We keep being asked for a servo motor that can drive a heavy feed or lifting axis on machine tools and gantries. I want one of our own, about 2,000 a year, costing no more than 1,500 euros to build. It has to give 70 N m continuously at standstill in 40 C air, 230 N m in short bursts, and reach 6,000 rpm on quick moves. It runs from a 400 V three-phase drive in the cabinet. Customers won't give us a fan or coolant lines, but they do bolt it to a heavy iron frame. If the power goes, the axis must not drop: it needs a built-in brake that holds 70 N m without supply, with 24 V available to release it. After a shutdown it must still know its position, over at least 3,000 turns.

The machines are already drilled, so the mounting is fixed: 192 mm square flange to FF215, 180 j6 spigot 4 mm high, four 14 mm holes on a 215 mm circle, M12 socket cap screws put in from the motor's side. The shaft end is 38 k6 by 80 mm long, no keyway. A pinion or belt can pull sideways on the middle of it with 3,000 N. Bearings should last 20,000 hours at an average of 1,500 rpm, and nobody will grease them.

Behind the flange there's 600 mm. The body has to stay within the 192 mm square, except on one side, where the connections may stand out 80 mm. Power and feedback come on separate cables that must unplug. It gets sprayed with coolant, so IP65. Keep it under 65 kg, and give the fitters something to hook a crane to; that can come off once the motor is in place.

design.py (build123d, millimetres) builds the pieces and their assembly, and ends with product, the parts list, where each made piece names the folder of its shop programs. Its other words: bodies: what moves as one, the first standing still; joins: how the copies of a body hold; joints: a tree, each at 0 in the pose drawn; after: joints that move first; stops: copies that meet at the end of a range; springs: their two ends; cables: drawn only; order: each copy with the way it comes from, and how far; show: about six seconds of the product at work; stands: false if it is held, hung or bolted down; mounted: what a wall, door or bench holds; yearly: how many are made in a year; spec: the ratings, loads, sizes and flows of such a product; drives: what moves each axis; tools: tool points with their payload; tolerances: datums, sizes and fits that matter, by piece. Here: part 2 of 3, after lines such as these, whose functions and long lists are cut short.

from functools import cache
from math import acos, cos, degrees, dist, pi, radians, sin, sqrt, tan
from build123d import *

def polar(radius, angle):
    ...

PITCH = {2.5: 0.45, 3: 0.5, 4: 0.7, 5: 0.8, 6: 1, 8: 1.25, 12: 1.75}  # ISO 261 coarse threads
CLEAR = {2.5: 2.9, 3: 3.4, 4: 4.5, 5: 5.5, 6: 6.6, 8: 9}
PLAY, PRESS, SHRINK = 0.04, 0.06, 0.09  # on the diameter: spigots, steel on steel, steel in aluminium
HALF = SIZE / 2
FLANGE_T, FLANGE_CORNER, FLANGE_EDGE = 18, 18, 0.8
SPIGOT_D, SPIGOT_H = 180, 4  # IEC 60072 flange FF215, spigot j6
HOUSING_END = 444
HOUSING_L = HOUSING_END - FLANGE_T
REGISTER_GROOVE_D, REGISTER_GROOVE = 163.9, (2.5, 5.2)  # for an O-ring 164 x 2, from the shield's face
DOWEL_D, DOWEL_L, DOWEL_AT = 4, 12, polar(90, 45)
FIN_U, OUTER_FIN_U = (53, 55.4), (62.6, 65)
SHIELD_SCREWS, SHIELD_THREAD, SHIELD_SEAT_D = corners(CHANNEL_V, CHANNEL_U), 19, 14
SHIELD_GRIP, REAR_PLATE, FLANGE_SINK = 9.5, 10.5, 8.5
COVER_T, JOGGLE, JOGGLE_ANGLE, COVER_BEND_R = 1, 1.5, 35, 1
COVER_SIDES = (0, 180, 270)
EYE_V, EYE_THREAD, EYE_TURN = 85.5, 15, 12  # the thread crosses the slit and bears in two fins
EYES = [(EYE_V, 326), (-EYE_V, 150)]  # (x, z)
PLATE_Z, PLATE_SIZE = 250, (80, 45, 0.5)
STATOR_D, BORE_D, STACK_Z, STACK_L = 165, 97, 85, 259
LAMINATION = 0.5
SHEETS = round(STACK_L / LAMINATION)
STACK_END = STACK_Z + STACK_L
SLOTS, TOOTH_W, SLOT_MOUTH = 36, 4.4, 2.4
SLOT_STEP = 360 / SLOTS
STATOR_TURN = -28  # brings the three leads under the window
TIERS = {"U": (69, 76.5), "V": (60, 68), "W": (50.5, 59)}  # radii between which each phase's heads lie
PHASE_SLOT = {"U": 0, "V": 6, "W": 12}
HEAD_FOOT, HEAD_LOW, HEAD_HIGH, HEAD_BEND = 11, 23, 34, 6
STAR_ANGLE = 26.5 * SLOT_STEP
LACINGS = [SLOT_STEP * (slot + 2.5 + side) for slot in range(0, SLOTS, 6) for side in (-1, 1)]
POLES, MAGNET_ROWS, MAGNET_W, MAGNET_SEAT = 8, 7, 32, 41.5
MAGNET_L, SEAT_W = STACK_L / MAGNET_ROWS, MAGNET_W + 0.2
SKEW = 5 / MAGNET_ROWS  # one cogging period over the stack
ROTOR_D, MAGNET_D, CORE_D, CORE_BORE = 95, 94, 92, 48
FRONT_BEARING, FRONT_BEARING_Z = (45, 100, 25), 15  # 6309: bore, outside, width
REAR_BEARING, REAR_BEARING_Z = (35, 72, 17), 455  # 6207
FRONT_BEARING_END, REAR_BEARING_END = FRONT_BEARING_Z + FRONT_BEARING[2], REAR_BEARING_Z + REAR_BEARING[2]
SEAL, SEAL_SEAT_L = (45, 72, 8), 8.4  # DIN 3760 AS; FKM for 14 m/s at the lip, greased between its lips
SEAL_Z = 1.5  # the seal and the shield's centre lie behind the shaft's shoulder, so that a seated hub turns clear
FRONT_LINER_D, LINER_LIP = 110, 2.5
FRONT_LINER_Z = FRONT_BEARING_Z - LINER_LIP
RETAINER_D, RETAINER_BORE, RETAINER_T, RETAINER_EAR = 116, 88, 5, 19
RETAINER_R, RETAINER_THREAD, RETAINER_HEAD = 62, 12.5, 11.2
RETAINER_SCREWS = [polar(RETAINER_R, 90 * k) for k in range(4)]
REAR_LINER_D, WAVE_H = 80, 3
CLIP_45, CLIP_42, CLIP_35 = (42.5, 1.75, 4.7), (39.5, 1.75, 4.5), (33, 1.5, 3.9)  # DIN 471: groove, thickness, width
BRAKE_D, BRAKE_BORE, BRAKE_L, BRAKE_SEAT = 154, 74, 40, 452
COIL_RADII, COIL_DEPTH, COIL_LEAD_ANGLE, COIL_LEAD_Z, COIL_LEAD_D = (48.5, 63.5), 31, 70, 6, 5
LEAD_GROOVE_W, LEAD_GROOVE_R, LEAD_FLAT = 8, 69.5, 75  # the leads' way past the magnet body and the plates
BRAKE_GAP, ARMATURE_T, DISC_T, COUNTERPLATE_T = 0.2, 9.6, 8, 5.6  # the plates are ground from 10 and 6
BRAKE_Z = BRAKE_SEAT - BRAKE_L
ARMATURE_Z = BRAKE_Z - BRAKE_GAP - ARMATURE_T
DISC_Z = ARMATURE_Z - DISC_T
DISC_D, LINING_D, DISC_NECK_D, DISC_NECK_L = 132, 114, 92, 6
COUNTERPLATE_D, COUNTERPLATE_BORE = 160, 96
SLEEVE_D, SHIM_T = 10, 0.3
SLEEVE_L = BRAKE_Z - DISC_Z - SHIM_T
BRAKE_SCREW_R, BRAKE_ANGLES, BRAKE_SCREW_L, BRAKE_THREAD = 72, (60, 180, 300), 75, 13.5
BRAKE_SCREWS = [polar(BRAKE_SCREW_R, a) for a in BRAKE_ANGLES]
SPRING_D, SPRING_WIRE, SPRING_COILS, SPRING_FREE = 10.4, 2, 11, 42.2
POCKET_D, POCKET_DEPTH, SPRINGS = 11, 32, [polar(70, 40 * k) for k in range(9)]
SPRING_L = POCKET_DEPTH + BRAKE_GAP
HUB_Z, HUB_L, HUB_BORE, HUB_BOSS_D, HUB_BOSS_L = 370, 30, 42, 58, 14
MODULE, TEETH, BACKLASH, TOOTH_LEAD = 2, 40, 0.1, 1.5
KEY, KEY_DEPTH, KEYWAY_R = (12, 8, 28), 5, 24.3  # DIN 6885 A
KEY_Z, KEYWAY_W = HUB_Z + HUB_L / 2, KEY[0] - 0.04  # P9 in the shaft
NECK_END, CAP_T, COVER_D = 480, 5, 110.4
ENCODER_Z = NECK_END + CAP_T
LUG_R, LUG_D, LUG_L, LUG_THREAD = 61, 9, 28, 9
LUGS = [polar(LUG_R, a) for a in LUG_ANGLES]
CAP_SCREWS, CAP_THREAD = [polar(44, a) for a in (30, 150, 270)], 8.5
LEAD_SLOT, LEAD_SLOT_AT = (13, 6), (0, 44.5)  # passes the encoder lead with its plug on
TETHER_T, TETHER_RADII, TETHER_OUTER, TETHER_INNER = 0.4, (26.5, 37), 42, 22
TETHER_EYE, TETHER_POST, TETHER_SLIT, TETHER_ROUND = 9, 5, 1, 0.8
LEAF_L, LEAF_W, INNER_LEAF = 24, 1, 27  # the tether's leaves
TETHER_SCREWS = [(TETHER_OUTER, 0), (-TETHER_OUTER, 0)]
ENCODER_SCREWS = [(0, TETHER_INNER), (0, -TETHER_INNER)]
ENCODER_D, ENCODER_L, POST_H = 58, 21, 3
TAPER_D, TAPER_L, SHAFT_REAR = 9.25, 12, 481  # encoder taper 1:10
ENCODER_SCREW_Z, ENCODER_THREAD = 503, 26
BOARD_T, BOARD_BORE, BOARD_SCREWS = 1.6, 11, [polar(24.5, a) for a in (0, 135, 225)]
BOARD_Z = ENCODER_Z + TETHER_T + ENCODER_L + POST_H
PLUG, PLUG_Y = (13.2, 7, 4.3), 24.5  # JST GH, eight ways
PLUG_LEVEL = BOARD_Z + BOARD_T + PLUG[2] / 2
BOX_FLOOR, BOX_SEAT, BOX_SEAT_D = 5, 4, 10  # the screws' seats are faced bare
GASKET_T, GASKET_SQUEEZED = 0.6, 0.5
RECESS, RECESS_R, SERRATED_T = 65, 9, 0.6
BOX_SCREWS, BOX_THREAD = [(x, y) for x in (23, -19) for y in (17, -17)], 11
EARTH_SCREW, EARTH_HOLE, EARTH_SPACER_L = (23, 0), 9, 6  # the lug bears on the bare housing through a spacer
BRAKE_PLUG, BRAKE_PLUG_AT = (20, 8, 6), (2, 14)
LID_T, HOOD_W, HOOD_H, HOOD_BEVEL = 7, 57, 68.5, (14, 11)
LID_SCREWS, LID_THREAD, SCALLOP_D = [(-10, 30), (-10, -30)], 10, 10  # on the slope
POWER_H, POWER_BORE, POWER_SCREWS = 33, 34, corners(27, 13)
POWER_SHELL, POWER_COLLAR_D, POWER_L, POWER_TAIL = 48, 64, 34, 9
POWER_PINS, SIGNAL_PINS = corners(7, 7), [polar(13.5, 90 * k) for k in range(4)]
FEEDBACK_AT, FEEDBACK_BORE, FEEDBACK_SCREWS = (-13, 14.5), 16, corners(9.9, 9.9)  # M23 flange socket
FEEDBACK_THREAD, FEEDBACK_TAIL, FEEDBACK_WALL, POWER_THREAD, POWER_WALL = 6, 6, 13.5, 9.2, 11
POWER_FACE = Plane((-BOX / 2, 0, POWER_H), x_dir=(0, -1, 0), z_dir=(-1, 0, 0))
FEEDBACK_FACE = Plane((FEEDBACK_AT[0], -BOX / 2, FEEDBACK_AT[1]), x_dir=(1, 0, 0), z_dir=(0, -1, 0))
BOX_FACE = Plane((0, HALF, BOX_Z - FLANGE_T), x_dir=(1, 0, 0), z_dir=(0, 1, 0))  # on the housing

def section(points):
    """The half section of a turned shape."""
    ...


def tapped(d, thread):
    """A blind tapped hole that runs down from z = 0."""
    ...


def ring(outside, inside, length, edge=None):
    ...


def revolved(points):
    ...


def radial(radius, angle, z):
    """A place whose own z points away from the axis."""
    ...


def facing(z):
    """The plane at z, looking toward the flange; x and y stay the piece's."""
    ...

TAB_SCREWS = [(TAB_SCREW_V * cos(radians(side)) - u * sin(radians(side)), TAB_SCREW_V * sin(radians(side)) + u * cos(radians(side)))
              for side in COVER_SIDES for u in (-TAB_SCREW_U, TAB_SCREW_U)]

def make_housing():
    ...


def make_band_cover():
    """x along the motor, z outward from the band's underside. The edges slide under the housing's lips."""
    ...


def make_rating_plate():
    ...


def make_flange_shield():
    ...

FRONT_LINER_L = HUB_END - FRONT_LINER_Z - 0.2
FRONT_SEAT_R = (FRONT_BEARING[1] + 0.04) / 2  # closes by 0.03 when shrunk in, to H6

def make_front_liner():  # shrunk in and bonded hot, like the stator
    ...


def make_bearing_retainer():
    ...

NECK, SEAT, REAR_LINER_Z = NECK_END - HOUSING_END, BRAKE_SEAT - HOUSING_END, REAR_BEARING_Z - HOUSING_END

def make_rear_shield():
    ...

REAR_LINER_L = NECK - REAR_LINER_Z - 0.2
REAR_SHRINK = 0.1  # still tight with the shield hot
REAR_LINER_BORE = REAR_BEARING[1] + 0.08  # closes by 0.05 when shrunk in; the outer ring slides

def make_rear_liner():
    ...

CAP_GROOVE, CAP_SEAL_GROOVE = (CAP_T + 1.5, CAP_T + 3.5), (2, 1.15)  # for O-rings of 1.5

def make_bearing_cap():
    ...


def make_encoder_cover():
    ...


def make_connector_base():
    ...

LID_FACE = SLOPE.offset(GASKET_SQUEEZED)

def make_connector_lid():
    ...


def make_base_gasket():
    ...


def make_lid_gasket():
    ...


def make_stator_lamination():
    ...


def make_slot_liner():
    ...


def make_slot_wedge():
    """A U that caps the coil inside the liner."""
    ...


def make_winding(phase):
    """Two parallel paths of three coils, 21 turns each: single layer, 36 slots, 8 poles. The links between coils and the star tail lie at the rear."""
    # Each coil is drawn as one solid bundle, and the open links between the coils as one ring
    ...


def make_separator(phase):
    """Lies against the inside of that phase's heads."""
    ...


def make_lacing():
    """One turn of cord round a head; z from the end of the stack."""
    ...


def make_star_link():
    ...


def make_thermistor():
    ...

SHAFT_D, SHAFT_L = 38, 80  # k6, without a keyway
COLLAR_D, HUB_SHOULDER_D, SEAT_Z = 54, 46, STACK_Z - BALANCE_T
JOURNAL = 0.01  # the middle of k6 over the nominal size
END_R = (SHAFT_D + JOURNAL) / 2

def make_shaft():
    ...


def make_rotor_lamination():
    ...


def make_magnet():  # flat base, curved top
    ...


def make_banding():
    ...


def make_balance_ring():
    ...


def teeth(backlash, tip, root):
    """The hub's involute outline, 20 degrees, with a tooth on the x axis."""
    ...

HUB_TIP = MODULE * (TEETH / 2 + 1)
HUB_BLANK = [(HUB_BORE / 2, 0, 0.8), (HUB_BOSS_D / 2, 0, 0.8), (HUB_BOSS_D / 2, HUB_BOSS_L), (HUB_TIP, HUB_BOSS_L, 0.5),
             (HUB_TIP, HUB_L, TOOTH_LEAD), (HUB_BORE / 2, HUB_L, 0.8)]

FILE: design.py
def make_brake_hub():
    with BuildPart() as hub:
        revolve(section(HUB_BLANK), Axis.Z)
        extrude(teeth(BACKLASH, HUB_TIP + 0.1, HUB_TIP - 2.25 * MODULE), HUB_L, mode=Mode.INTERSECT)
        with BuildSketch():
            Rectangle(KEYWAY_R, KEY[0], align=(Align.MIN, Align.CENTER))
        extrude(amount=HUB_L, mode=Mode.SUBTRACT)
    return hub.part


def make_friction_disc():
    """Its teeth run through a neck, and have a lead-in toward the hub."""
    lining, neck, tips = LINING_D / 2, DISC_NECK_D / 2, HUB_TIP - 1.92 * MODULE
    with BuildPart() as disc:
        revolve(section([(tips - 0.5, -DISC_NECK_L, TOOTH_LEAD + 0.5), (neck, -DISC_NECK_L), (neck, 1), (lining, 1), (lining, 0), (DISC_D / 2, 0),
                         (DISC_D / 2, DISC_T), (lining, DISC_T), (lining, DISC_T - 1), (tips - 0.5, DISC_T - 1)]), Axis.Z)
        extrude(teeth(-0.04, HUB_TIP + 0.4, tips), DISC_T, both=True, mode=Mode.SUBTRACT)
    return disc.part


BRAKE_BLANK = ring(BRAKE_D, BRAKE_BORE, BRAKE_L, 0.5)


def make_brake_body():
    """z = 0 is the pole face."""
    with BuildPart() as body:
        revolve(section(BRAKE_BLANK), Axis.Z)
        add(revolved(ring(2 * COIL_RADII[1], 2 * COIL_RADII[0], COIL_DEPTH)), mode=Mode.SUBTRACT)
        with Locations(*SPRINGS):
            Cylinder(POCKET_D / 2, 2 * POCKET_DEPTH, mode=Mode.SUBTRACT)
        with Locations(*BRAKE_SCREWS):
            Hole(CLEAR[6] / 2)
        with Locations(radial(BRAKE_D / 2, COIL_LEAD_ANGLE, COIL_LEAD_Z)):
            Hole(COIL_LEAD_D / 2, BRAKE_D / 2 - COIL_RADII[1] + 1)
        with Locations((0, LEAD_GROOVE_R)):
            Box(LEAD_GROOVE_W, BRAKE_D, BRAKE_L, align=(Align.CENTER, Align.MIN, Align.MIN), mode=Mode.SUBTRACT)
    return body.part


def make_brake_coil():
    return revolved(ring(2 * COIL_RADII[1] - 0.1, 2 * COIL_RADII[0] + 0.1, COIL_DEPTH - 1, 0.5))


NOTCH_W = SLEEVE_D + 0.5


def make_armature():
    with BuildPart() as armature:
        with BuildSketch():
            Circle(BRAKE_D / 2 - 0.5)
            Circle(BRAKE_BORE / 2, mode=Mode.SUBTRACT)
            with Locations(*[Rot(0, 0, a) * Pos(BRAKE_SCREW_R + 5, 0) for a in BRAKE_ANGLES]):
                SlotCenterToCenter(10, NOTCH_W, mode=Mode.SUBTRACT)
            split(bisect_by=Plane.XZ.offset(-LEAD_FLAT))
        extrude(amount=ARMATURE_T)
    return armature.part


def make_counterplate():
    with BuildPart() as plate:
        with BuildSketch():
            Circle(COUNTERPLATE_D / 2)
            split(bisect_by=Plane.XZ.offset(-LEAD_FLAT))
            Circle(COUNTERPLATE_BORE / 2, mode=Mode.SUBTRACT)
            with Locations(*BRAKE_SCREWS):
                Circle(CLEAR[6] / 2, mode=Mode.SUBTRACT)
        extrude(amount=COUNTERPLATE_T)
    return plate.part


SLEEVE_BORE = 6.2


def make_brake_sleeve():
    with BuildPart() as sleeve:
        revolve(section(ring(SLEEVE_D, SLEEVE_BORE, SLEEVE_L)), Axis.Z)
        chamfer(sleeve.edges().filter_by(GeomType.CIRCLE).group_by(SortBy.RADIUS)[-1], 0.3)
    return sleeve.part


def make_brake_shim():
    return revolved(ring(SLEEVE_D, SLEEVE_BORE, SHIM_T))


def make_brake_spring():
    return revolved(ring(SPRING_D, SPRING_D - 2 * SPRING_WIRE, SPRING_L))


def make_key():
    with BuildPart() as key:
        with BuildSketch(Plane.YZ):
            SlotOverall(KEY[2] - 0.05, KEY[0], rotation=90)
        extrude(amount=KEY[1])
    return key.part


# ---------------------------------------------------------------- encoder, all
def make_tether():
    """A flat gimbal ring: stiff against turning, soft along the shaft. Each eye hangs on a leaf that gives radially, to take up runout and bearing play."""
    window_w = TETHER_EYE / 2 + TETHER_SLIT - LEAF_W / 2
    with BuildPart() as tether:
        with BuildSketch() as outline:
            Circle(TETHER_RADII[1])
            Rectangle(2 * TETHER_OUTER + LEAF_W, LEAF_L + 2 * TETHER_POST)
            with GridLocations(2 * TETHER_OUTER - LEAF_W - window_w, 0, 2, 1):
                Rectangle(window_w, LEAF_L, mode=Mode.SUBTRACT)
            with Locations(*TETHER_SCREWS):
                Circle(TETHER_EYE / 2)
            with BuildSketch(mode=Mode.SUBTRACT):
                Circle(TETHER_RADII[0])
                Rectangle(LEAF_L, 2 * INNER_LEAF - LEAF_W)
                with Locations(*[(x, y * 1.5) for x, y in ENCODER_SCREWS]):
                    SlotCenterToCenter(TETHER_INNER, TETHER_EYE, rotation=90, mode=Mode.SUBTRACT)
            fillet([v for v in outline.vertices() if min(abs(v.X), abs(v.Y)) > 0.1 and abs(abs(v.Y) - TETHER_INNER) > 0.1], TETHER_ROUND)
            with GridLocations(0, 2 * INNER_LEAF + LEAF_W + TETHER_SLIT, 1, 2):
                SlotOverall(LEAF_L, TETHER_SLIT, mode=Mode.SUBTRACT)
            with Locations(*TETHER_SCREWS, *ENCODER_SCREWS):
                Circle(CLEAR[3] / 2, mode=Mode.SUBTRACT)
        extrude(amount=TETHER_T)
    return tether.part


ENCODER_SHAFT_D = 14


def make_encoder_body():
    """z = 0 on the tether's front face; a collar stands the body off the ring."""
    with BuildPart() as body:
        bore, top = ENCODER_SHAFT_D / 2 + 0.03, TETHER_T + ENCODER_L
        revolve(section([(bore, TETHER_T), (26, TETHER_T), (26, 1.5), (ENCODER_D / 2, 1.5), (ENCODER_D / 2, top, 0.5), (bore, top),
                         (bore, 12.05), (10.05, 12.05), (10.05, 5.95), (bore, 5.95)]), Axis.Z)
        with BuildSketch(Plane.XY.offset(top)):
            with Locations(*BOARD_SCREWS):
                Circle(2.75)
        extrude(amount=POST_H)
        with Locations(*[(*at, top + POST_H) for at in BOARD_SCREWS]):
            add(tapped(2.5, 6), mode=Mode.SUBTRACT)
        with Locations(*[facing(TETHER_T)(*at) for at in ENCODER_SCREWS]):
            add(tapped(3, 7), mode=Mode.SUBTRACT)
    return body.part


def make_encoder_shaft():
    mouth, r, head = SHAFT_REAR - ENCODER_Z, ENCODER_SHAFT_D / 2, ENCODER_SCREW_Z - ENCODER_Z
    return revolved([(2.7, mouth - TAPER_L + 1), (TAPER_D / 2 - (TAPER_L - 1) / 20, mouth - TAPER_L + 1, 0.4), (TAPER_D / 2 + 0.1, mouth + 2), (r, mouth + 2),
                     (r, 6), (10, 6), (10, 12), (r, 12), (r, head), (2.7, head)])


def make_encoder_board():
    with BuildPart() as board:
        with BuildSketch():
            Circle(ENCODER_D / 2)
            Circle(BOARD_BORE / 2, mode=Mode.SUBTRACT)
            with Locations(*BOARD_SCREWS):
                Circle(1.35, mode=Mode.SUBTRACT)
        extrude(amount=BOARD_T)
    return board.part


# ---------------------------------------------------------------- standard parts
def make_board_plug():
    """A latched plug in its header; the lead leaves toward +y."""
    with BuildPart() as plug:
        with Locations((0, -1.5, PLUG[2] / 2)):
            Box(PLUG[0], PLUG[1] - 3, PLUG[2])
        with Locations((0, 2, PLUG[2] / 2)):
            Box(PLUG[0] - 2, 3, PLUG[2] - 1)
    return plug.part


def make_brake_plug():
    """A two-way plug latched in its socket, lying along x."""
    with BuildPart() as plug:
        with Locations((0, 0, BRAKE_PLUG[2] / 2)):
            Box(*BRAKE_PLUG)
        with Locations((3, 0, BRAKE_PLUG[2] + 0.75)):
            Box(9, 3, 1.5)
    return plug.part


@cache
def cap_screw(d, length):
    """ISO 4762."""
    head, key = {2.5: (4.5, 2), 3: (5.5, 2.5), 4: (7, 3), 5: (8.5, 4), 6: (10, 5), 8: (13, 6)}[d]
    with BuildPart() as screw:
        revolve(section([(0, -length), (d / 2, -length, min(0.12 * d, 0.6)), (d / 2, 0), (head / 2, 0), (head / 2, d, 0.1 * d), (0, d)]), Axis.Z)
        with BuildSketch(Plane.XY.offset(d)):
            RegularPolygon(key / 2, 6, major_radius=False)
        extrude(amount=-0.55 * d, mode=Mode.SUBTRACT)
    return screw.part


def make_brake_screw():
    """ISO 4017 M6: the low head keeps clear of the winding."""
    with BuildPart() as screw:
        revolve(section([(0, -BRAKE_SCREW_L), (3, -BRAKE_SCREW_L, 0.6), (3, 0), (5.8, 0, 0.7), (5.8, 4, 0.7), (0, 4)]), Axis.Z)
        with BuildSketch():
            RegularPolygon(5, 6, major_radius=False)
        extrude(amount=BRAKE_SCREW_L, both=True, mode=Mode.INTERSECT)
    return screw.part


def make_retainer_screw():
    """ISO 10642 M5 x 16."""
    with BuildPart() as screw:
        revolve(section([(0, -16), (2.5, -16, 0.5), (2.5, 2.5 - RETAINER_HEAD / 2), (RETAINER_HEAD / 2, 0), (0, 0)]), Axis.Z)
        with BuildSketch():
            RegularPolygon(1.5, 6, major_radius=False)
        extrude(amount=-2.2, mode=Mode.SUBTRACT)
    return screw.part


def make_serrated_washer():
    return revolved(ring(9, 5.3, SERRATED_T))


def make_earth_spacer():
    return revolved(ring(8, 5.3, EARTH_SPACER_L))


def make_earth_washer():
    return revolved(ring(10, 5.3, 0.5))


def make_grommet():
    """Oval, and slit on one side to close round the lead; the slit is drawn shut."""
    with BuildPart() as grommet:
        for grow, length in ((0.1, -8), (0.8, 1.5)):
            with BuildSketch():
                SlotOverall(LEAD_SLOT[0] + grow, LEAD_SLOT[1] + grow)
                Circle(2.1, mode=Mode.SUBTRACT)
            extrude(amount=length)
    return grommet.part


def make_dowel():
    return revolved([(0, 0), (DOWEL_D / 2, 0, 0.4), (DOWEL_D / 2, DOWEL_L, 0.4), (0, DOWEL_L)])


@cache
def o_ring(bore, cord):
    with BuildPart() as seal:
        Torus((bore + cord) / 2, cord / 2)
    return seal.part


def make_lifting_eye():
    """DIN 580 M8."""
    with BuildPart() as eye:
        revolve(section([(0, -13), (4, -13, 0.6), (4, 0), (10, 0), (10, 3), (7, 7), (0, 7)]), Axis.Z)
        with Locations(Pos(0, 0, 18) * Rot(90, 0, 0)):
            Torus(14, 3.95)
    return eye.part


def bearing_rings(sizes, ball, count):
    """Sealed deep-groove ball bearing: the outer ring with its seals, and the inner ring with balls and cage."""
    bore, outside, width = sizes[0] / 2, sizes[1] / 2, sizes[2]
    pitch, land, edge = (bore + outside) / 2, 0.3 * ball, width / 16
    with BuildPart() as outer:
        revolve(section([(pitch + land, 0), (outside, 0, edge), (outside, width, edge), (pitch + land, width), (pitch + land, width - 0.6),
                         (pitch - land + 0.05, width - 0.6), (pitch - land + 0.05, width - 1.8), (pitch + land, width - 1.8),
                         (pitch + land, 1.8), (pitch - land + 0.05, 1.8), (pitch - land + 0.05, 0.6), (pitch + land, 0.6)]), Axis.Z)
        with Locations((0, 0, width / 2)):
            Torus(pitch, ball / 2 + 0.06, mode=Mode.SUBTRACT)
    with BuildPart() as inner:
        revolve(section([(bore, 0, edge), (pitch - land, 0), (pitch - land, width), (bore, width, edge)]), Axis.Z)
        with Locations((0, 0, width / 2)):
            Torus(pitch, ball / 2 - 0.3, mode=Mode.SUBTRACT)
            with PolarLocations(pitch, count, 10):
                Sphere(ball / 2)
        with Locations((0, 0, width / 2 - 0.75)):
            add(revolved(ring(2 * pitch + 0.3 * ball, 2 * pitch - 0.3 * ball, 1.5)))
    return outer.part, inner.part


def circlip(sizes):
    """DIN 471, as it sits in its groove."""
    groove, thickness, width = sizes
    with BuildPart() as clip:
        with BuildSketch():
            with Locations((-0.2 * width, 0)):
                Circle(groove / 2 + 0.8 * width)
            Circle(groove / 2, mode=Mode.SUBTRACT)
            with Locations(*[polar(groove / 2 + 3.5, side * degrees(5.5 / (groove / 2 + 3.5))) for side in (1, -1)]):
                Circle(2.9)
                Circle(1.25, mode=Mode.SUBTRACT)
            Rectangle(groove, 4, align=(Align.MIN, Align.CENTER), mode=Mode.SUBTRACT)
        extrude(amount=thickness)
    return clip.part


def make_shaft_seal():
    """Dust lip outward, sprung lip inward."""
    r, outside, width = SEAL[0] / 2 - 0.15, SEAL[1] / 2 + 0.05, SEAL[2]
    with BuildPart() as seal:
        revolve(section([(r, 1.2), (r + 2, 0), (outside, 0), (outside, width, 0.8), (outside - 2.2, width), (outside - 2.2, 2), (r + 3.4, 2), (r + 2.6, 4),
                         (r + 3.6, 6.8), (r + 1.2, 6.8), (r, 5.6), (r + 1.4, 3.2), (r + 1.4, 1.9), (r, 1.9)]), Axis.Z)
        with Locations((0, 0, 5.5)):
            Torus(r + 3.4, 0.9)
    return seal.part


def make_wave_spring():
    """Four waves, fitted at 3 and drawn 0.2 into bearing and cap."""
    strip, steps = 0.6, 48
    rise = (WAVE_H + 0.4 - strip) / 2
    with BuildPart() as spring:
        for start in (0, 180):
            rails = [Edge.make_spline([Vector(*polar(r, start + 360 * k / steps), rise * (1 - cos(8 * pi * k / steps)) - 0.2) for k in range(steps // 2 + 1)],
                                      tangents=[Vector(*polar(1, start + 90)), Vector(*polar(1, start + 270))]) for r in (31.2, 35.2)]
            add(Solid.extrude(Face.make_surface_from_curves(*rails), (0, 0, strip)))
    return spring.part


def flange_socket(size, thickness, screws, screw, groove):
    with BuildPart() as flange:
        with BuildSketch():
            RectangleRounded(*size, 3)
            with Locations(*screws):
                Circle(CLEAR[screw] / 2, mode=Mode.SUBTRACT)
        extrude(amount=thickness)
        add(revolved(ring(groove + 3.5, groove - 0.5, 1.15)), mode=Mode.SUBTRACT)
    return flange.part


POWER_FLANGE, POWER_SEAL, FEEDBACK_FLANGE, FEEDBACK_SEAL = 4, 39, 3, 18


def make_power_socket():
    """Keyed; U, V, W and earth on the large pins, brake and thermistor on the small ones."""
    # Each pin is crimped on its lead at the bench and latches into the insert from inside the open box; drawn as one piece
    with BuildPart() as socket:
        add(flange_socket((64, 50), POWER_FLANGE, POWER_SCREWS, 4, POWER_SEAL))
        revolve(section([(0, 2 - POWER_TAIL), (POWER_BORE / 2 - 0.1, 2 - POWER_TAIL, 0.8), (POWER_BORE / 2 - 0.1, 2), (POWER_SHELL / 2, 2),
                         (POWER_SHELL / 2, POWER_L - 3, 0.8), (21, POWER_L - 3, 0.8), (21, 12), (0, 12)]), Axis.Z)
        for pins, pin, barrel in ((POWER_PINS, 3, 3.8), (SIGNAL_PINS, 1, 1.5)):
            with Locations(*pins):
                add(revolved([(0, -POWER_TAIL), (barrel, -POWER_TAIL), (barrel, 0), (pin, 0), (pin, 27, 0.6 * pin), (0, 27)]))
        with Locations((0, 20.5, 20)):
            Box(4, 3, 18)
    return socket.part


def make_socket_collar():
    with BuildPart() as collar:
        revolve(section([(POWER_SHELL / 2, 0, 1), (POWER_COLLAR_D / 2, 0, 1), (POWER_COLLAR_D / 2, 20, 1), (21.5, 20, 0.5), (21.5, 17), (POWER_SHELL / 2, 17)]), Axis.Z)
        with PolarLocations(POWER_COLLAR_D / 2 + 3.2, 12):
            Cylinder(4, 40, mode=Mode.SUBTRACT)
    return collar.part


def make_feedback_socket():
    """M23, twelve pins, keyed; its back carries the header for the encoder lead."""
    with BuildPart() as socket:
        add(flange_socket((26, 26), FEEDBACK_FLANGE, FEEDBACK_SCREWS, 2.5, FEEDBACK_SEAL))
        revolve(section([(0, -FEEDBACK_TAIL), (FEEDBACK_BORE / 2 - 0.1, -FEEDBACK_TAIL, 0.5), (FEEDBACK_BORE / 2 - 0.1, 2), (11, 2), (11, 8), (11.5, 8.5),
                         (11.5, 20, 0.5), (9.8, 20), (9.8, 8), (0, 8)]), Axis.Z)
        with BuildSketch(Plane.XY.offset(8)):
            with Locations(*[polar(6, 40 * k) for k in range(9)], *[polar(2.2, 120 * k) for k in range(3)]):
                Circle(0.5)
            with Locations((0, 9.5)):
                Rectangle(2, 1.6)
        extrude(amount=8)
    return socket.part


LUG_REACH, LUG_HIGH = 9.5, 13


def make_earth_lug():
    """Ring lug with an upright barrel."""
    with BuildPart() as lug:
        with BuildSketch():
            with Locations((-LUG_REACH / 2, 0)):
                SlotCenterToCenter(LUG_REACH, 9)
            Circle(2.65, mode=Mode.SUBTRACT)
        extrude(amount=1)
        with BuildSketch(Plane.XY.offset(1)):
            with Locations((-LUG_REACH, 0)):
                Circle(3.6)
        extrude(amount=LUG_HIGH - 1)
    return lug.part


# ---------------------------------------------------------------- assembly
MOTOR = Plane((0, 0, HALF), x_dir=(0, 0, 1), z_dir=(1, 0, 0)).location
CONNECTOR = MOTOR * Pos(0, 0, FLANGE_T) * BOX_FACE.offset(GASKET_SQUEEZED).location
POWER, FEEDBACK, LID = CONNECTOR * POWER_FACE.location, CONNECTOR * FEEDBACK_FACE.location, CONNECTOR * LID_FACE.location
EARTH = CONNECTOR * Pos(*EARTH_SCREW, EARTH_SPACER_L - GASKET_SQUEEZED)
FLIP = Rot(180, 0, 0)
THERMISTOR_ANGLE, THERMISTOR_R = 100, sum(TIERS["U"]) / 2


def at(z, angle=0.0, spot=(0, 0)):
    return MOTOR * Pos(*spot, z) * Rot(0, 0, angle)


if __name__ == "__main__":
    stator_sheet, rotor_sheet, magnet = make_stator_lamination(), make_rotor_lamination(), make_magnet()
    slot_liner, slot_wedge, lacing = make_slot_liner(), make_slot_wedge(), make_lacing()
    inner_separator, outer_separator = make_separator("V"), make_separator("U")
    band_cover, eye, dowel, balance_ring = make_band_cover(), make_lifting_eye(), make_dowel(), make_balance_ring()
    sleeve, spring, brake_screw, board_plug = make_brake_sleeve(), make_brake_spring(), make_brake_screw(), make_board_plug()
    shim, retainer_screw, serrated = make_brake_shim(), make_retainer_screw(), make_serrated_washer()
    front_outer, front_inner = bearing_rings(FRONT_BEARING, 17.5, 8)
    rear_outer, rear_inner = bearing_rings(REAR_BEARING, 11.1, 9)
    slot_angles = [STATOR_TURN + SLOT_STEP * k for k in range(SLOTS)]
    head_feet = (STACK_Z - HEAD_HIGH, STACK_END + HEAD_FOOT)
    groove_middle = sum(REGISTER_GROOVE) / 2
    gasket_sunk = Pos(0, 0, -(GASKET_T + GASKET_SQUEEZED) / 2)
    assembly = Compound(children=[
        at(FLANGE_T) * make_housing(),  # Housing-1
        *[at(FLANGE_T, side) * Plane((HALF - COVER_T, 0, 0), x_dir=(0, 0, 1), z_dir=(1, 0, 0)).location * band_cover for side in COVER_SIDES],  # Band cover
        *[at(HOUSING_END + COVER_T, 0, spot) * cap_screw(3, 8) for spot in TAB_SCREWS],  # Band screw
        *[at(z, 0, (x, OUTER_FIN_U[1])) * Rot(-90, 0, 0) * Rot(0, 0, turn) * eye for (x, z), turn in zip(EYES, (EYE_TURN, 90))],  # Lifting eye

        at(PLATE_Z) * Plane((0, HALF, 0), x_dir=(0, 0, 1), z_dir=(0, 1, 0)).location * make_rating_plate(),  # Rating plate-1
        at(0) * make_flange_shield(),  # Flange shield-1
        at(HOUSING_END) * make_rear_shield(),  # Rear shield-1
        *[at(FLANGE_SINK, 0, spot) * FLIP * cap_screw(8, 25) for spot in SHIELD_SCREWS],  # Shield screw
        *[at(HOUSING_END + SHIELD_GRIP, 0, spot) * cap_screw(8, 25) for spot in SHIELD_SCREWS],  # Shield screw
        *[at(z - DOWEL_L / 2, 0, DOWEL_AT) * dowel for z in (FLANGE_T, HOUSING_END)],  # Dowel
        *[at(z) * o_ring(164, 2) for z in (FLANGE_T + groove_middle, HOUSING_END - groove_middle)],  # Shield seal
        *[at(STACK_Z + LAMINATION * k, STATOR_TURN) * stator_sheet for k in range(SHEETS)],  # Stator lamination
        *[at(STACK_Z, angle) * slot_liner for angle in slot_angles],  # Slot liner
        *[at(STACK_Z, angle) * slot_wedge for angle in slot_angles],  # Slot wedge
        at(STACK_Z, STATOR_TURN) * make_winding("U"),  # Winding U-1
        at(STACK_Z, STATOR_TURN) * make_winding("V"),  # Winding V-1
        at(STACK_Z, STATOR_TURN) * make_winding("W"),  # Winding W-1
        *[at(z) * inner_separator for z in head_feet],  # Inner phase separator
        *[at(z) * outer_separator for z in head_feet],  # Outer phase separator
        *[at(z, STATOR_TURN + angle) * way * lacing for z, way in ((STACK_Z, FLIP), (STACK_END, Pos())) for angle in LACINGS],  # Lacing
        at(STACK_END + HEAD_HIGH + 0.5, STATOR_TURN + STAR_ANGLE) * make_star_link(),  # Star link-1
        at(STACK_END + HEAD_LOW, THERMISTOR_ANGLE + 90, polar(THERMISTOR_R, THERMISTOR_ANGLE)) * make_thermistor(),  # Thermistor-1
        at(0) * make_shaft(),  # Shaft-1
        *[at(STACK_Z + LAMINATION * k, SKEW * (k * MAGNET_ROWS // SHEETS)) * rotor_sheet for k in range(SHEETS)],  # Rotor lamination
        *[at(STACK_Z + MAGNET_L * row, SKEW * row + 360 / POLES * pole) * magnet for row in range(MAGNET_ROWS) for pole in range(POLES)],  # Magnet
        at(STACK_Z) * make_banding(),  # Rotor banding-1
        *[at(z) * balance_ring for z in (SEAT_Z, STACK_END)],  # Balance ring
        at(SEAL_Z) * make_shaft_seal(),  # Shaft seal-1
        at(FRONT_LINER_Z) * make_front_liner(),  # Front liner-1
        at(FRONT_BEARING_Z) * front_outer,  # Front bearing outer-1
        at(FRONT_BEARING_Z) * front_inner,  # Front bearing inner-1
        at(FRONT_BEARING_END) * make_bearing_retainer(),  # Bearing retainer-1
        *[at(FRONT_BEARING_END + RETAINER_T, 0, spot) * retainer_screw for spot in RETAINER_SCREWS],  # Retainer screw
        at(FRONT_BEARING_Z - CLIP_45[1]) * circlip(CLIP_45),  # Front circlip-1
        at(REAR_BEARING_Z) * make_rear_liner(),  # Rear liner-1
        at(REAR_BEARING_Z) * rear_outer,  # Rear bearing outer-1
        at(REAR_BEARING_Z) * rear_inner,  # Rear bearing inner-1
        at(REAR_BEARING_END) * circlip(CLIP_35),  # Rear circlip-1
        at(REAR_BEARING_END) * make_wave_spring(),  # Wave spring-1
        at(KEY_Z, 0, (HUB_BORE / 2 - KEY_DEPTH, 0)) * make_key(),  # Hub key-1
        at(HUB_Z) * make_brake_hub(),  # Brake hub-1
        at(HUB_Z + HUB_L) * circlip(CLIP_42),  # Hub circlip-1
        at(DISC_Z) * make_friction_disc(),  # Friction disc-1
        at(DISC_Z - COUNTERPLATE_T) * make_counterplate(),  # Counterplate-1
        at(ARMATURE_Z) * make_armature(),  # Armature-1
        at(BRAKE_Z) * make_brake_body(),  # Brake magnet body-1
        at(BRAKE_Z + 1) * make_brake_coil(),  # Brake coil-1
        *[at(BRAKE_Z - BRAKE_GAP, 0, spot) * spring for spot in SPRINGS],  # Brake spring
        *[at(DISC_Z + SHIM_T, 0, spot) * sleeve for spot in BRAKE_SCREWS],  # Brake sleeve
        *[at(DISC_Z, 0, spot) * shim for spot in BRAKE_SCREWS],  # Brake shim
        *[at(DISC_Z - COUNTERPLATE_T, 0, spot) * FLIP * brake_screw for spot in BRAKE_SCREWS],  # Brake screw
        at(NECK_END) * make_bearing_cap(),  # Bearing cap-1
        at(NECK_END + CAP_SEAL_GROOVE[1] / 2) * o_ring(101, 1.5),  # Cap seal-1
        at(NECK_END + sum(CAP_GROOVE) / 2) * o_ring(101, 1.5),  # Cap seal-2
        *[at(ENCODER_Z, 0, spot) * cap_screw(4, 12) for spot in CAP_SCREWS],  # Cap screw
        at(ENCODER_Z, 0, LEAD_SLOT_AT) * make_grommet(),  # Grommet-1
        at(ENCODER_Z) * make_tether(),  # Tether-1
        *[at(ENCODER_Z, 0, spot) * FLIP * cap_screw(3, 5) for spot in ENCODER_SCREWS],  # Tether screw
        *[at(ENCODER_Z + TETHER_T, 0, spot) * cap_screw(3, 5) for spot in TETHER_SCREWS],  # Tether screw
        at(ENCODER_Z) * make_encoder_body(),  # Encoder body-1
        at(ENCODER_Z) * make_encoder_shaft(),  # Encoder shaft-1
        at(ENCODER_SCREW_Z) * cap_screw(5, 45),  # Encoder screw-1
        at(BOARD_Z) * make_encoder_board(),  # Encoder board-1
        *[at(BOARD_Z + BOARD_T, angle) * Pos(0, PLUG_Y) * board_plug for angle in (0, 180)],  # Board plug
        *[at(BOARD_Z + BOARD_T, 0, spot) * cap_screw(2.5, 6) for spot in BOARD_SCREWS],  # Board screw
        at(ENCODER_Z) * make_encoder_cover(),  # Encoder cover-1
        *[at(ENCODER_Z + LUG_L, 0, spot) * cap_screw(4, 40) for spot in LUGS],  # Cover screw
        CONNECTOR * gasket_sunk * make_base_gasket(),  # Base gasket-1
        CONNECTOR * make_connector_base(),  # Connector base-1
        *[CONNECTOR * Pos(*spot, BOX_SEAT) * serrated for spot in BOX_SCREWS],  # Serrated washer
        *[CONNECTOR * Pos(*spot, BOX_SEAT + SERRATED_T) * cap_screw(5, 14) for spot in BOX_SCREWS],  # Base screw
        CONNECTOR * Pos(*BRAKE_PLUG_AT, BOX_FLOOR) * make_brake_plug(),  # Brake plug-1
        EARTH * Pos(0, 0, -EARTH_SPACER_L) * make_earth_spacer(),  # Earth spacer-1
        EARTH * make_earth_lug(),  # Earth lug-1
        EARTH * Pos(0, 0, 1) * make_earth_washer(),  # Earth spring washer-1
        EARTH * Pos(0, 0, 1.5) * cap_screw(5, 16),  # Earth screw-1
        POWER * make_power_socket(),  # Power socket-1
        POWER * Pos(0, 0, 0.575) * o_ring(POWER_SEAL, 1.5),  # Power socket seal-1
        *[POWER * Pos(*spot, POWER_FLANGE) * cap_screw(4, 12) for spot in POWER_SCREWS],  # Power socket screw
        POWER * Pos(0, 0, POWER_L - 20) * make_socket_collar(),  # Socket collar-1
        FEEDBACK * make_feedback_socket(),  # Feedback socket-1
        FEEDBACK * Pos(0, -PLUG[2] / 2, -FEEDBACK_TAIL - PLUG[1] / 2) * Rot(-90, 0, 0) * board_plug,  # Socket plug-1
        FEEDBACK * Pos(0, 0, 0.575) * o_ring(FEEDBACK_SEAL, 1.5),  # Feedback socket seal-1
        *[FEEDBACK * Pos(*spot, FEEDBACK_FLANGE) * cap_screw(2.5, 8) for spot in FEEDBACK_SCREWS],  # Feedback socket screw
        LID * gasket_sunk * make_lid_gasket(),  # Lid gasket-1
        CONNECTOR * make_connector_lid(),  # Connector lid-1
        *[LID * Pos(*spot, LID_T) * serrated for spot in LID_SCREWS],  # Serrated washer
        *[LID * Pos(*spot, LID_T + SERRATED_T) * cap_screw(5, 16) for spot in LID_SCREWS],  # Lid screw
    ])


# ---------------------------------------------------------------- product
def copies(name, count, first=1):
    return [f"{name}-{k}" for k in range(first, first + count)]


def made(folder, material, finish, **more):
    return {"folder": folder, "material": material, "finish": finish, **more}


def bought(name, material, finish, grams, **more):
    return {"bought": name, "material": material, "finish": finish, "grams": grams, **more}


def thread(male, d, start, end, pitch=None):
    return {"male": male, "d": d, "pitch": pitch or PITCH[d], "from": list(start), "to": list(end)}


def fits(*seats):
    """Each seat is a diameter as drawn, a z on it, and its band; it is gauged clear of the screw bosses."""
    return {"features": [{"at": [round(v, 3) for v in (*polar(d / 2, 60), z)], "size": band} for d, z, band in seats]}


def spot(place, x=0.0, y=0.0, z=0.0):
    return [round(v, 2) for v in (place * Pos(x, y, z)).position]


def way(place, x=0.0, y=0.0, z=0.0):
    return [round(v, 3) for v in ((place * Pos(x, y, z)).position - place.position).normalized()]


def lead(d, finish, *stations):
    """Each station is a place, a point in it and the lead's heading there."""
    return {"d": d, "finish": finish, "through": [["frame", spot(place, *point), way(place, *heading)] for place, point, heading in stations]}


def put(names, direction, travel):
    return {"put": [names] if isinstance(names, str) else names, "from": direction, "travel": travel}


def wound(names, how="wound"):
    return {"put": [names] if isinstance(names, str) else names, "in_place": how}


def head_exit(phase, angle, height):
    """A phase's lead leaves lying on its rear head."""
    return MOTOR, (*polar(sum(TIERS[phase]) / 2, angle), STACK_END + height), UP


def brake_plug_end(end, shift):
    return CONNECTOR, (BRAKE_PLUG_AT[0] + end * BRAKE_PLUG[0] / 2, BRAKE_PLUG_AT[1] + 1.5 * shift, BOX_FLOOR + BRAKE_PLUG[2] / 2), (-1, 0, 0)


def power_pin(pin):
    return POWER, (*pin, -POWER_TAIL), (0, 0, 1)


PAINT, BLACK_STEEL = "#363638 paint", "blackened steel"
FRONT, REAR, SIDE, UP = way(MOTOR, z=-1), way(MOTOR, z=1), way(MOTOR, y=1), (0, 1, 0)
STATOR_SHEETS, ROTOR_SHEETS = copies("Stator lamination", SHEETS), copies("Rotor lamination", SHEETS)
MAGNETS, WINDINGS = copies("Magnet", POLES * MAGNET_ROWS), [f"Winding {phase}-1" for phase in TIERS]
LINERS, WEDGES, TIES = copies("Slot liner", SLOTS), copies("Slot wedge", SLOTS), copies("Lacing", 2 * len(LACINGS))
SEPARATORS = copies("Inner phase separator", 2) + copies("Outer phase separator", 2)
FRONT_RINGS, REAR_RINGS = ["Front bearing outer-1", "Front bearing inner-1"], ["Rear bearing outer-1", "Rear bearing inner-1"]
WINDING = "enamelled copper winding wire, class F, one phase of six coils, 400 V 72 A"
ENCODER = "optical multiturn absolute encoder kit, 512 sine periods, 4096 turns, 5 V"
BEARING_FRONT, BEARING_REAR = "ball bearing 6309-2RZ C3, 45 x 100 x 25", "ball bearing 6207-2RZ C3, 35 x 72 x 17"
BRAKE_LEADS = (("#e07020 rubber", -1), ("#707070 rubber", 1))
COIL_EXIT = at(BRAKE_Z + COIL_LEAD_Z, COIL_LEAD_ANGLE)
ENCODER_TOP = TETHER_T + ENCODER_L + POST_H

product = {
    "name": "Servo motor MHD115C, 70 N m, with holding brake and multiturn encoder",
    "yearly": 2000,
    "pieces": {
        "Housing": made("housing", "aluminium 6063-T6", PAINT),
        "Band cover": made("band_cover", "aluminium 5052-H32", "#4a4a4c paint"),
        "Rating plate": made("rating_plate", "aluminium 5052-H32", "aluminium"),
        "Flange shield": made("flange_shield", "aluminium A356", PAINT),
        "Rear shield": made("rear_shield", "aluminium A356", PAINT),
        "Front liner": made("front_liner", "steel C45", "steel"),
        "Bearing retainer": made("bearing_retainer", "mild steel S235", "zinc steel"),
        "Rear liner": made("rear_liner", "steel C45", "steel"),
        "Bearing cap": made("bearing_cap", "aluminium A380", PAINT),
        "Encoder cover": made("encoder_cover", "aluminium A380", PAINT),
        "Connector base": made("connector_base", "aluminium A356", PAINT),
        "Connector lid": made("connector_lid", "aluminium A380", PAINT),
        "Base gasket": made("base_gasket", "rubber NBR", "black rubber"),
        "Lid gasket": made("lid_gasket", "rubber NBR", "black rubber"),
        "Stator lamination": made("stator_lamination", "electrical steel M400-50A", "steel"),
        "Rotor lamination": made("rotor_lamination", "electrical steel M400-50A", "steel"),
        "Shaft": made("shaft", "steel C45", "steel"),
        "Balance ring": made("balance_ring", "stainless steel 303", "stainless steel"),
        "Brake magnet body": made("brake_body", "mild steel S235", "zinc steel"),
        "Armature": made("armature", "mild steel S235", "steel"),
        "Counterplate": made("counterplate", "mild steel S235", "steel"),
        "Brake sleeve": made("brake_sleeve", "free-cutting steel 11SMnPb30", "steel"),
        "Brake spring": made("brake_spring", "spring steel", "steel"),
        "Brake hub": made("brake_hub", "steel C45", "steel"),
        "Tether": made("tether", "stainless spring steel 301", "stainless steel", flexible=True),
        "Encoder board": made("encoder_board", "FR4", "green plastic"),
        **{f"Winding {phase}": bought(WINDING, "copper", "copper", 1800) for phase in TIERS},
        "Slot liner": bought("aramid slot liner 0.3, preformed", "aramid paper", "#e8dcb0 plastic", 4),
        "Slot wedge": bought("aramid-polyester slot wedge, U section 4.7 x 5.3", "aramid laminate", "#b89a5a plastic", 2),
        "Inner phase separator": bought("aramid phase insulation tape 23 x 0.4", "aramid paper", "#e8dcb0 plastic", 3, flexible=True),
        "Outer phase separator": bought("aramid phase insulation tape 23 x 0.4, long", "aramid paper", "#e8dcb0 plastic", 4, flexible=True),
        "Lacing": bought("polyester lacing cord", "polyester cord", "#f0e8d0 plastic", 0.2, flexible=True),
        "Star link": bought("copper link 10 mm2 for the star point, sleeved", "copper", "copper", 3),
        "Thermistor": bought("NTC thermistor, winding temperature sensor 155 C", "epoxy", "#c0281e plastic", 0.5),
        "Magnet": bought("NdFeB magnet segment N38UH 32 x 37 x 5.5, 180 C", "neodymium magnet", "nickel", 41),
        "Rotor banding": bought("resin-impregnated glass banding tape", "glass fibre tape", "#d9b96a plastic", 70, flexible=True),
        "Front bearing outer": bought(BEARING_FRONT, "bearing steel 100Cr6", "steel", 410),
        "Front bearing inner": bought(BEARING_FRONT, "bearing steel 100Cr6", "steel", 420),
        "Rear bearing outer": bought(BEARING_REAR, "bearing steel 100Cr6", "steel", 140),
        "Rear bearing inner": bought(BEARING_REAR, "bearing steel 100Cr6", "steel", 150),
        "Front circlip": bought("circlip DIN 471 45 x 1.75", "spring steel", BLACK_STEEL, 7.5, flexible=True),
        "Hub circlip": bought("circlip DIN 471 42 x 1.75", "spring steel", BLACK_STEEL, 6.5, flexible=True),
        "Rear circlip": bought("circlip DIN 471 35 x 1.5", "spring steel", BLACK_STEEL, 4, flexible=True),
        "Wave spring": bought("wave spring washer 71 x 62 x 0.6, free height 5, for bearing preload", "spring steel", BLACK_STEEL, 4, flexible=True),
        "Shaft seal": bought("radial shaft seal DIN 3760 AS 45 x 72 x 8, FKM, double lip", "rubber FKM", "black rubber", 30),
        "Hub key": bought("parallel key DIN 6885 A 12 x 8 x 28", "steel C45", "steel", 19),
        "Friction disc": bought("brake friction disc 132 x 8, lined both sides, static friction 0.4 at least, 40 teeth module 2",
                                "friction lining on aluminium", "#6b5a48 plastic", 165),
        "Brake shim": bought("shim washers 6 x 10, a pack of 0.3 in steps of 0.05", "spring steel", "steel", 0.1),
        "Brake coil": bought("potted brake coil 24 V 31 W", "copper", "copper", 810),
        "Brake plug": bought("wire-to-wire connector, 2 ways, 5 A, keyed and latched, on an adhesive base", "PA6", "black plastic", 1.5),
        "Encoder body": bought(ENCODER, "aluminium", "aluminium", 170,
                               threads=[thread(False, 3, (*p, TETHER_T), (*p, TETHER_T + 7)) for p in ENCODER_SCREWS]
                               + [thread(False, 2.5, (*p, ENCODER_TOP), (*p, ENCODER_TOP - 6)) for p in BOARD_SCREWS]),
        "Encoder shaft": bought(ENCODER, "stainless steel", "steel", 35),
        "Board plug": bought("connector JST GH, 8 ways, side entry, with its latched plug", "PA6", "#f0e8d0 plastic", 0.6),
        "Socket plug": bought("connector JST GH, 8 ways, top entry, with its latched plug", "PA6", "#f0e8d0 plastic", 0.6),
        "Power socket": bought("flange socket M48, 4 x 80 A 630 V and 4 signal pins, latching crimp contacts, keyed, IP67", "zinc", "nickel", 210,
                               threads=[thread(True, POWER_SHELL, (0, 0, POWER_L - 3), (0, 0, POWER_L - 24), 1.5)]),
        "Socket collar": bought("coupling ring M48 x 1.5 of the power socket", "aluminium", "nickel", 52,
                                threads=[thread(False, POWER_SHELL, (0, 0, 0), (0, 0, 17), 1.5)]),
        "Feedback socket": bought("flange socket M23, 12 pins, with a header board on its back, keyed, IP67", "zinc", "nickel", 35),
        "Grommet": bought("slit cable grommet, oval 13 x 6, for a lead of 4", "silicone", "black rubber", 0.9),
        "Earth lug": bought("ring cable lug M5, 10 mm2, upright, for the earth lead", "copper", "tin", 5),
        "Lifting eye": bought("lifting eye bolt DIN 580 M8", "steel", "#4a4442 paint", 60, threads=[thread(True, 8, (0, 0, 0), (0, 0, -13))]),
        "Dowel": {"bought": "ISO2338 4x12"},
        "Brake screw": {"bought": f"ISO4017 M6x{BRAKE_SCREW_L}", "finish": BLACK_STEEL},
        "Retainer screw": {"bought": "ISO10642 M5x16", "finish": BLACK_STEEL},
        "Serrated washer": bought("serrated contact washer 5.3 x 9 x 0.6", "spring steel", "zinc steel", 0.2),
        "Earth spring washer": {"bought": "DIN137 M5"},
        "Earth spacer": bought("spacer sleeve 8 x 5.3 x 6, tinned brass", "brass", "tin", 1.4),
        "Shield seal": {"bought": "ORING 164x2", "material": "rubber NBR"},
        "Cap seal": {"bought": "ORING 101x1.5", "material": "rubber NBR"},
        "Power socket seal": {"bought": "ORING 39x1.5", "material": "rubber NBR"},
        "Feedback socket seal": {"bought": "ORING 18x1.5", "material": "rubber NBR"},
        **{name: {"bought": f"ISO4762 {size}", "finish": BLACK_STEEL} for name, size in {
            "Shield screw": "M8x25", "Band screw": "M3x8", "Cap screw": "M4x12", "Cover screw": "M4x40",
            "Tether screw": "M3x5", "Encoder screw": "M5x45", "Board screw": "M2.5x6", "Base screw": "M5x14", "Earth screw": "M5x16",
            "Lid screw": "M5x16", "Power socket screw": "M4x12", "Feedback socket screw": "M2.5x8"}.items()},
    },
    # On the sizes as drawn, js6 is k6 for shaft end and journals, and within 0.002 of j6 for the spigot
    # The liners' bands keep the front bearing snug and the rear one sliding once they are shrunk in
    "tolerances": {
        "Shaft": fits((2 * END_R, -SHAFT_L / 2, "js6"), (FRONT_BEARING[0] + JOURNAL, FRONT_BEARING_Z + FRONT_BEARING[2] / 2, "js6"),
                      (CORE_BORE + PRESS, STACK_Z, "js6"), (REAR_BEARING[0] + JOURNAL, REAR_BEARING_Z + REAR_BEARING[2] / 2, "js6")),
        "Flange shield": fits((SPIGOT_D, -SPIGOT_H / 2, "js6"), (FRONT_LINER_D, FRONT_LINER_Z + FRONT_LINER_L / 2, "JS6")),
        "Front liner": fits((FRONT_LINER_D + SHRINK, FRONT_LINER_L / 2, "js6"), (2 * FRONT_SEAT_R, FRONT_LINER_L / 2, "JS6")),
        "Rear shield": fits((REAR_LINER_D, REAR_LINER_Z + REAR_LINER_L / 2, "JS6")),
        "Rear liner": fits((REAR_LINER_D + REAR_SHRINK, REAR_LINER_L / 2, "js6"), (REAR_LINER_BORE, REAR_LINER_L / 2, "JS6")),
    },
    # The friction disc turns with the rotor, and also floats a few tenths along the hub's teeth
    "bodies": {
        "frame": ["Housing-1"],
        "rotor": ["Shaft-1", *ROTOR_SHEETS, *MAGNETS, "Rotor banding-1", *copies("Balance ring", 2), "Front bearing inner-1", "Rear bearing inner-1",
                  "Front circlip-1", "Rear circlip-1", "Hub key-1", "Brake hub-1", "Hub circlip-1", "Friction disc-1", "Encoder shaft-1", "Encoder screw-1"],
        "armature": ["Armature-1"],
    },
    # The earth screw and the screws on serrated washers go in dry, all others with thread-locking compound
    "joins": [
        # The laminations are bonded to stacks by their varnish
        # Every sheet is a tight fit, and every stator sheet is bonded to the housing, but only a few are named
        *[[*pair, "glue"] for sheets in (STATOR_SHEETS, ROTOR_SHEETS) for pair in zip(sheets, sheets[1:])],
        *[[STATOR_SHEETS[k], "Housing-1", "press"] for k in (0, -1)], [STATOR_SHEETS[SHEETS // 2], "Housing-1", "glue"],
        *[[name, "Shaft-1", "press"] for name in (ROTOR_SHEETS[0], ROTOR_SHEETS[-1], *copies("Balance ring", 2), "Front bearing inner-1", "Rear bearing inner-1", "Hub key-1")],
        # A magnet is bonded to all 74 sheets under it and the banding to all magnets, but one of each is named
        *[[name, ROTOR_SHEETS[(2 * (k // POLES) + 1) * SHEETS // (2 * MAGNET_ROWS)], "glue"] for k, name in enumerate(MAGNETS)],
        ["Rotor banding-1", "Magnet-1", "glue"],
        # The impregnating resin bonds liners, wedges, separators and windings wherever they touch; one partner of each is named
        *[[liner, other, "glue"] for liner, wedge in zip(LINERS, WEDGES) for other in (STATOR_SHEETS[0], wedge)],
        *[[f"Winding {phase}-1", LINERS[slot], "glue"] for phase, slot in PHASE_SLOT.items()],
        *[[name, f"Winding {phase}-1", "glue"] for name, phase in zip(SEPARATORS, "VVUU")],
        *[[name, f"Winding {phase}-1", "tie"] for name, phase in zip(TIES, "UUWUWW" * 4)],
        *[["Star link-1", name, "solder"] for name in WINDINGS],
        ["Thermistor-1", "Winding U-1", "glue"],
        ["Front liner-1", "Flange shield-1", "press"], ["Rear liner-1", "Rear shield-1", "press"], ["Shaft seal-1", "Flange shield-1", "press"],
        ["Front liner-1", "Flange shield-1", "glue"], ["Dowel-1", "Housing-1", "press"], ["Dowel-2", "Housing-1", "press"],
        *[[name, "Shaft-1", "snap"] for name in ("Front circlip-1", "Hub circlip-1", "Rear circlip-1")],
        ["Brake coil-1", "Brake magnet body-1", "glue"], ["Rating plate-1", "Housing-1", "glue"], ["Grommet-1", "Bearing cap-1", "press"],
        *[[name, "Encoder board-1", "solder"] for name in copies("Board plug", 2)],
        ["Socket plug-1", "Feedback socket-1", "solder"], ["Brake plug-1", "Connector base-1", "glue"],
    ],
    "joints": [
        {"name": "shaft", "type": "hinge", "on": "frame", "moves": "rotor", "at": spot(MOTOR), "axis": REAR, "after": {"brake": BRAKE_GAP}},
        {"name": "brake", "type": "slide", "on": "frame", "moves": "armature", "at": spot(MOTOR, z=ARMATURE_Z), "axis": REAR, "range": [0, BRAKE_GAP]},
    ],
    "stops": [{"joint": "brake", "at": 0, "between": ["Armature-1", "Friction disc-1"]},
              {"joint": "brake", "at": BRAKE_GAP, "between": ["Armature-1", "Brake magnet body-1"]}],
    "springs": [{"copy": f"Brake spring-{k}", "from": ["frame", spot(MOTOR, *p, BRAKE_Z + POCKET_DEPTH)], "to": ["armature", spot(MOTOR, *p, BRAKE_Z - BRAKE_GAP)]}
                for k, p in enumerate(SPRINGS, 1)],
    # All three windings drive all magnets, and the brake coil moves the armature
    # The rated torque is that at standstill. Without a fan it falls with speed as the iron loss rises, and the top speed is for short moves
    "drives": [{"joint": "shaft", "by": ["Winding U-1", "Magnet-1"], "rated": 70, "peak": 230, "speed": 36000, "brake": True}],
    "tools": [{"on": "Shaft-1", "at": spot(MOTOR, z=-SHAFT_L / 2), "payload_kg": 20}],
    # Supply rails, all from the drive in its cabinet:
    #   400 V three-phase, 72 A at standstill torque, 270 A for 0.4 s: large pins of the power socket, 10 mm2 leads to windings U, V, W; star link
    #   earth: fourth large pin, 10 mm2 lead to the lug, whose own screw goes into the bare housing
    #   24 V, 1.29 A, brake output with safety contact and varistor: two small pins, brake plug, brake coil. The stop button cuts this and the phases
    #   thermistor input, under 2 mA: the other two small pins, leads to the thermistor on the rear winding head
    #   8 V, 200 mA, with a sine pair, a cosine pair and an RS-485 pair: feedback socket, socket plug, shielded lead to J1 of the encoder board,
    #   which makes 5 V for the encoder on J2
    # Both encoder leads have eight cores and are drawn as one strand
    "cables": [
        lead(5.4, "#202020 rubber", head_exit("U", 86, HEAD_LOW + 2.7), (CONNECTOR, (3, 1, 4), (-0.1, 0.1, 1)), power_pin(POWER_PINS[2])),
        lead(5.4, "#2858b8 rubber", head_exit("V", 80, HEAD_HIGH + 2.7), (CONNECTOR, (6, -9, 14), (-0.2, 0, 1)), power_pin(POWER_PINS[0])),
        lead(5.4, "#c0281e rubber", head_exit("W", 97, HEAD_HIGH + 2.7), (CONNECTOR, (-1, -8, 2), (0, 0, 1)), power_pin(POWER_PINS[3])),
        lead(5.4, "#8fb030 rubber", (EARTH, (-LUG_REACH, 0, LUG_HIGH), (0, 0, 1)), power_pin(POWER_PINS[1])),
        *[lead(1.3, colour, (COIL_EXIT, (COIL_RADII[1], -shift, 0), (1, 0, 0)), (COIL_EXIT, (76, -shift, 0), (1, 0, 0)),
               (COIL_EXIT, (81, -shift, -5), (0, 0, -1)), (MOTOR, (9 + 1.5 * shift, 79.5, 396), (-1, 0.4, -1)),
               (CONNECTOR, (5 + shift, -17, -5), (0, 0, 1)), (CONNECTOR, (20 + shift, -8, 17), (0.3, 1, 0)),
               (CONNECTOR, (21 + shift, 7, 15), (0, 1, -0.5)), brake_plug_end(1, shift))
          for colour, shift in BRAKE_LEADS],
        *[lead(1.3, colour, brake_plug_end(-1, shift), (CONNECTOR, (-15, y, 14), (0, 0, 1)), power_pin(pin))
          for (colour, shift), y, pin in zip(BRAKE_LEADS, (9, 16), (SIGNAL_PINS[3], SIGNAL_PINS[2]))],
        *[lead(1.2, "#f0f0f0 rubber", (MOTOR, (*polar(THERMISTOR_R + 2, THERMISTOR_ANGLE + shift), STACK_END + HEAD_LOW + 1.5), (0.4, 1, 0)),
               (CONNECTOR, (-9 - shift, 3.5, 3), (0, 0, 1)), (CONNECTOR, turn, (0, 0, 1)), power_pin(pin))
          for shift, turn, pin in ((-1, (-10, 0, 34), SIGNAL_PINS[1]), (1, (-14, -14, 25), SIGNAL_PINS[0]))],
        lead(4, "#30a050 rubber", (MOTOR, (0, PLUG_Y + PLUG[1] / 2, PLUG_LEVEL), UP), (MOTOR, (*LEAD_SLOT_AT, PLUG_LEVEL - 16), (0, 0, -1)),
             (MOTOR, (*LEAD_SLOT_AT, NECK_END - 3), (0, 0, -1)), (MOTOR, (0, 58, BRAKE_SEAT + 12), UP), (MOTOR, (0, 72, BRAKE_SEAT - 2), (0, 0, -1)),
             (MOTOR, (0, 72, BRAKE_Z + 20), (0, 0, -1)), (MOTOR, (0, 77.5, BRAKE_Z), (0, 0, -1)), (MOTOR, (-7, 78, 390), (-0.2, 0.2, -1)),
             (CONNECTOR, (-9, -2, -1), (-0.1, 0, 1)), (FEEDBACK, (0, 0, -FEEDBACK_TAIL - PLUG[1]), (0, 0, 1))),
        lead(2, "#a0a0a0 rubber", (MOTOR, (0, -ENCODER_D / 2, PLUG_LEVEL - 15), (0, -1, 0)), (MOTOR, (0, -ENCODER_D / 2 - 7, PLUG_LEVEL - 8), (0, 0, 1)),
             (MOTOR, (0, -PLUG_Y - PLUG[1] / 2, PLUG_LEVEL), UP)),
    ],
    "order": [
        {"put": ["Housing-1"]},
        {"group": "stator", "steps": [
            {"put": STATOR_SHEETS[:1]}, *[put(sheet, REAR, 1) for sheet in STATOR_SHEETS[1:]],
            put(LINERS, REAR, STACK_L + 10), put(WEDGES, FRONT, STACK_L + 10),  # the inserter draws each wedge in with its coil
            wound("Winding U-1"), wound(SEPARATORS[2:]), wound("Winding V-1"), wound(SEPARATORS[:2]), wound("Winding W-1"),
            put("Star link-1", REAR, 10), put("Thermistor-1", REAR, 20), wound(TIES, "tied")]},
        put("@stator", REAR, HOUSING_L),
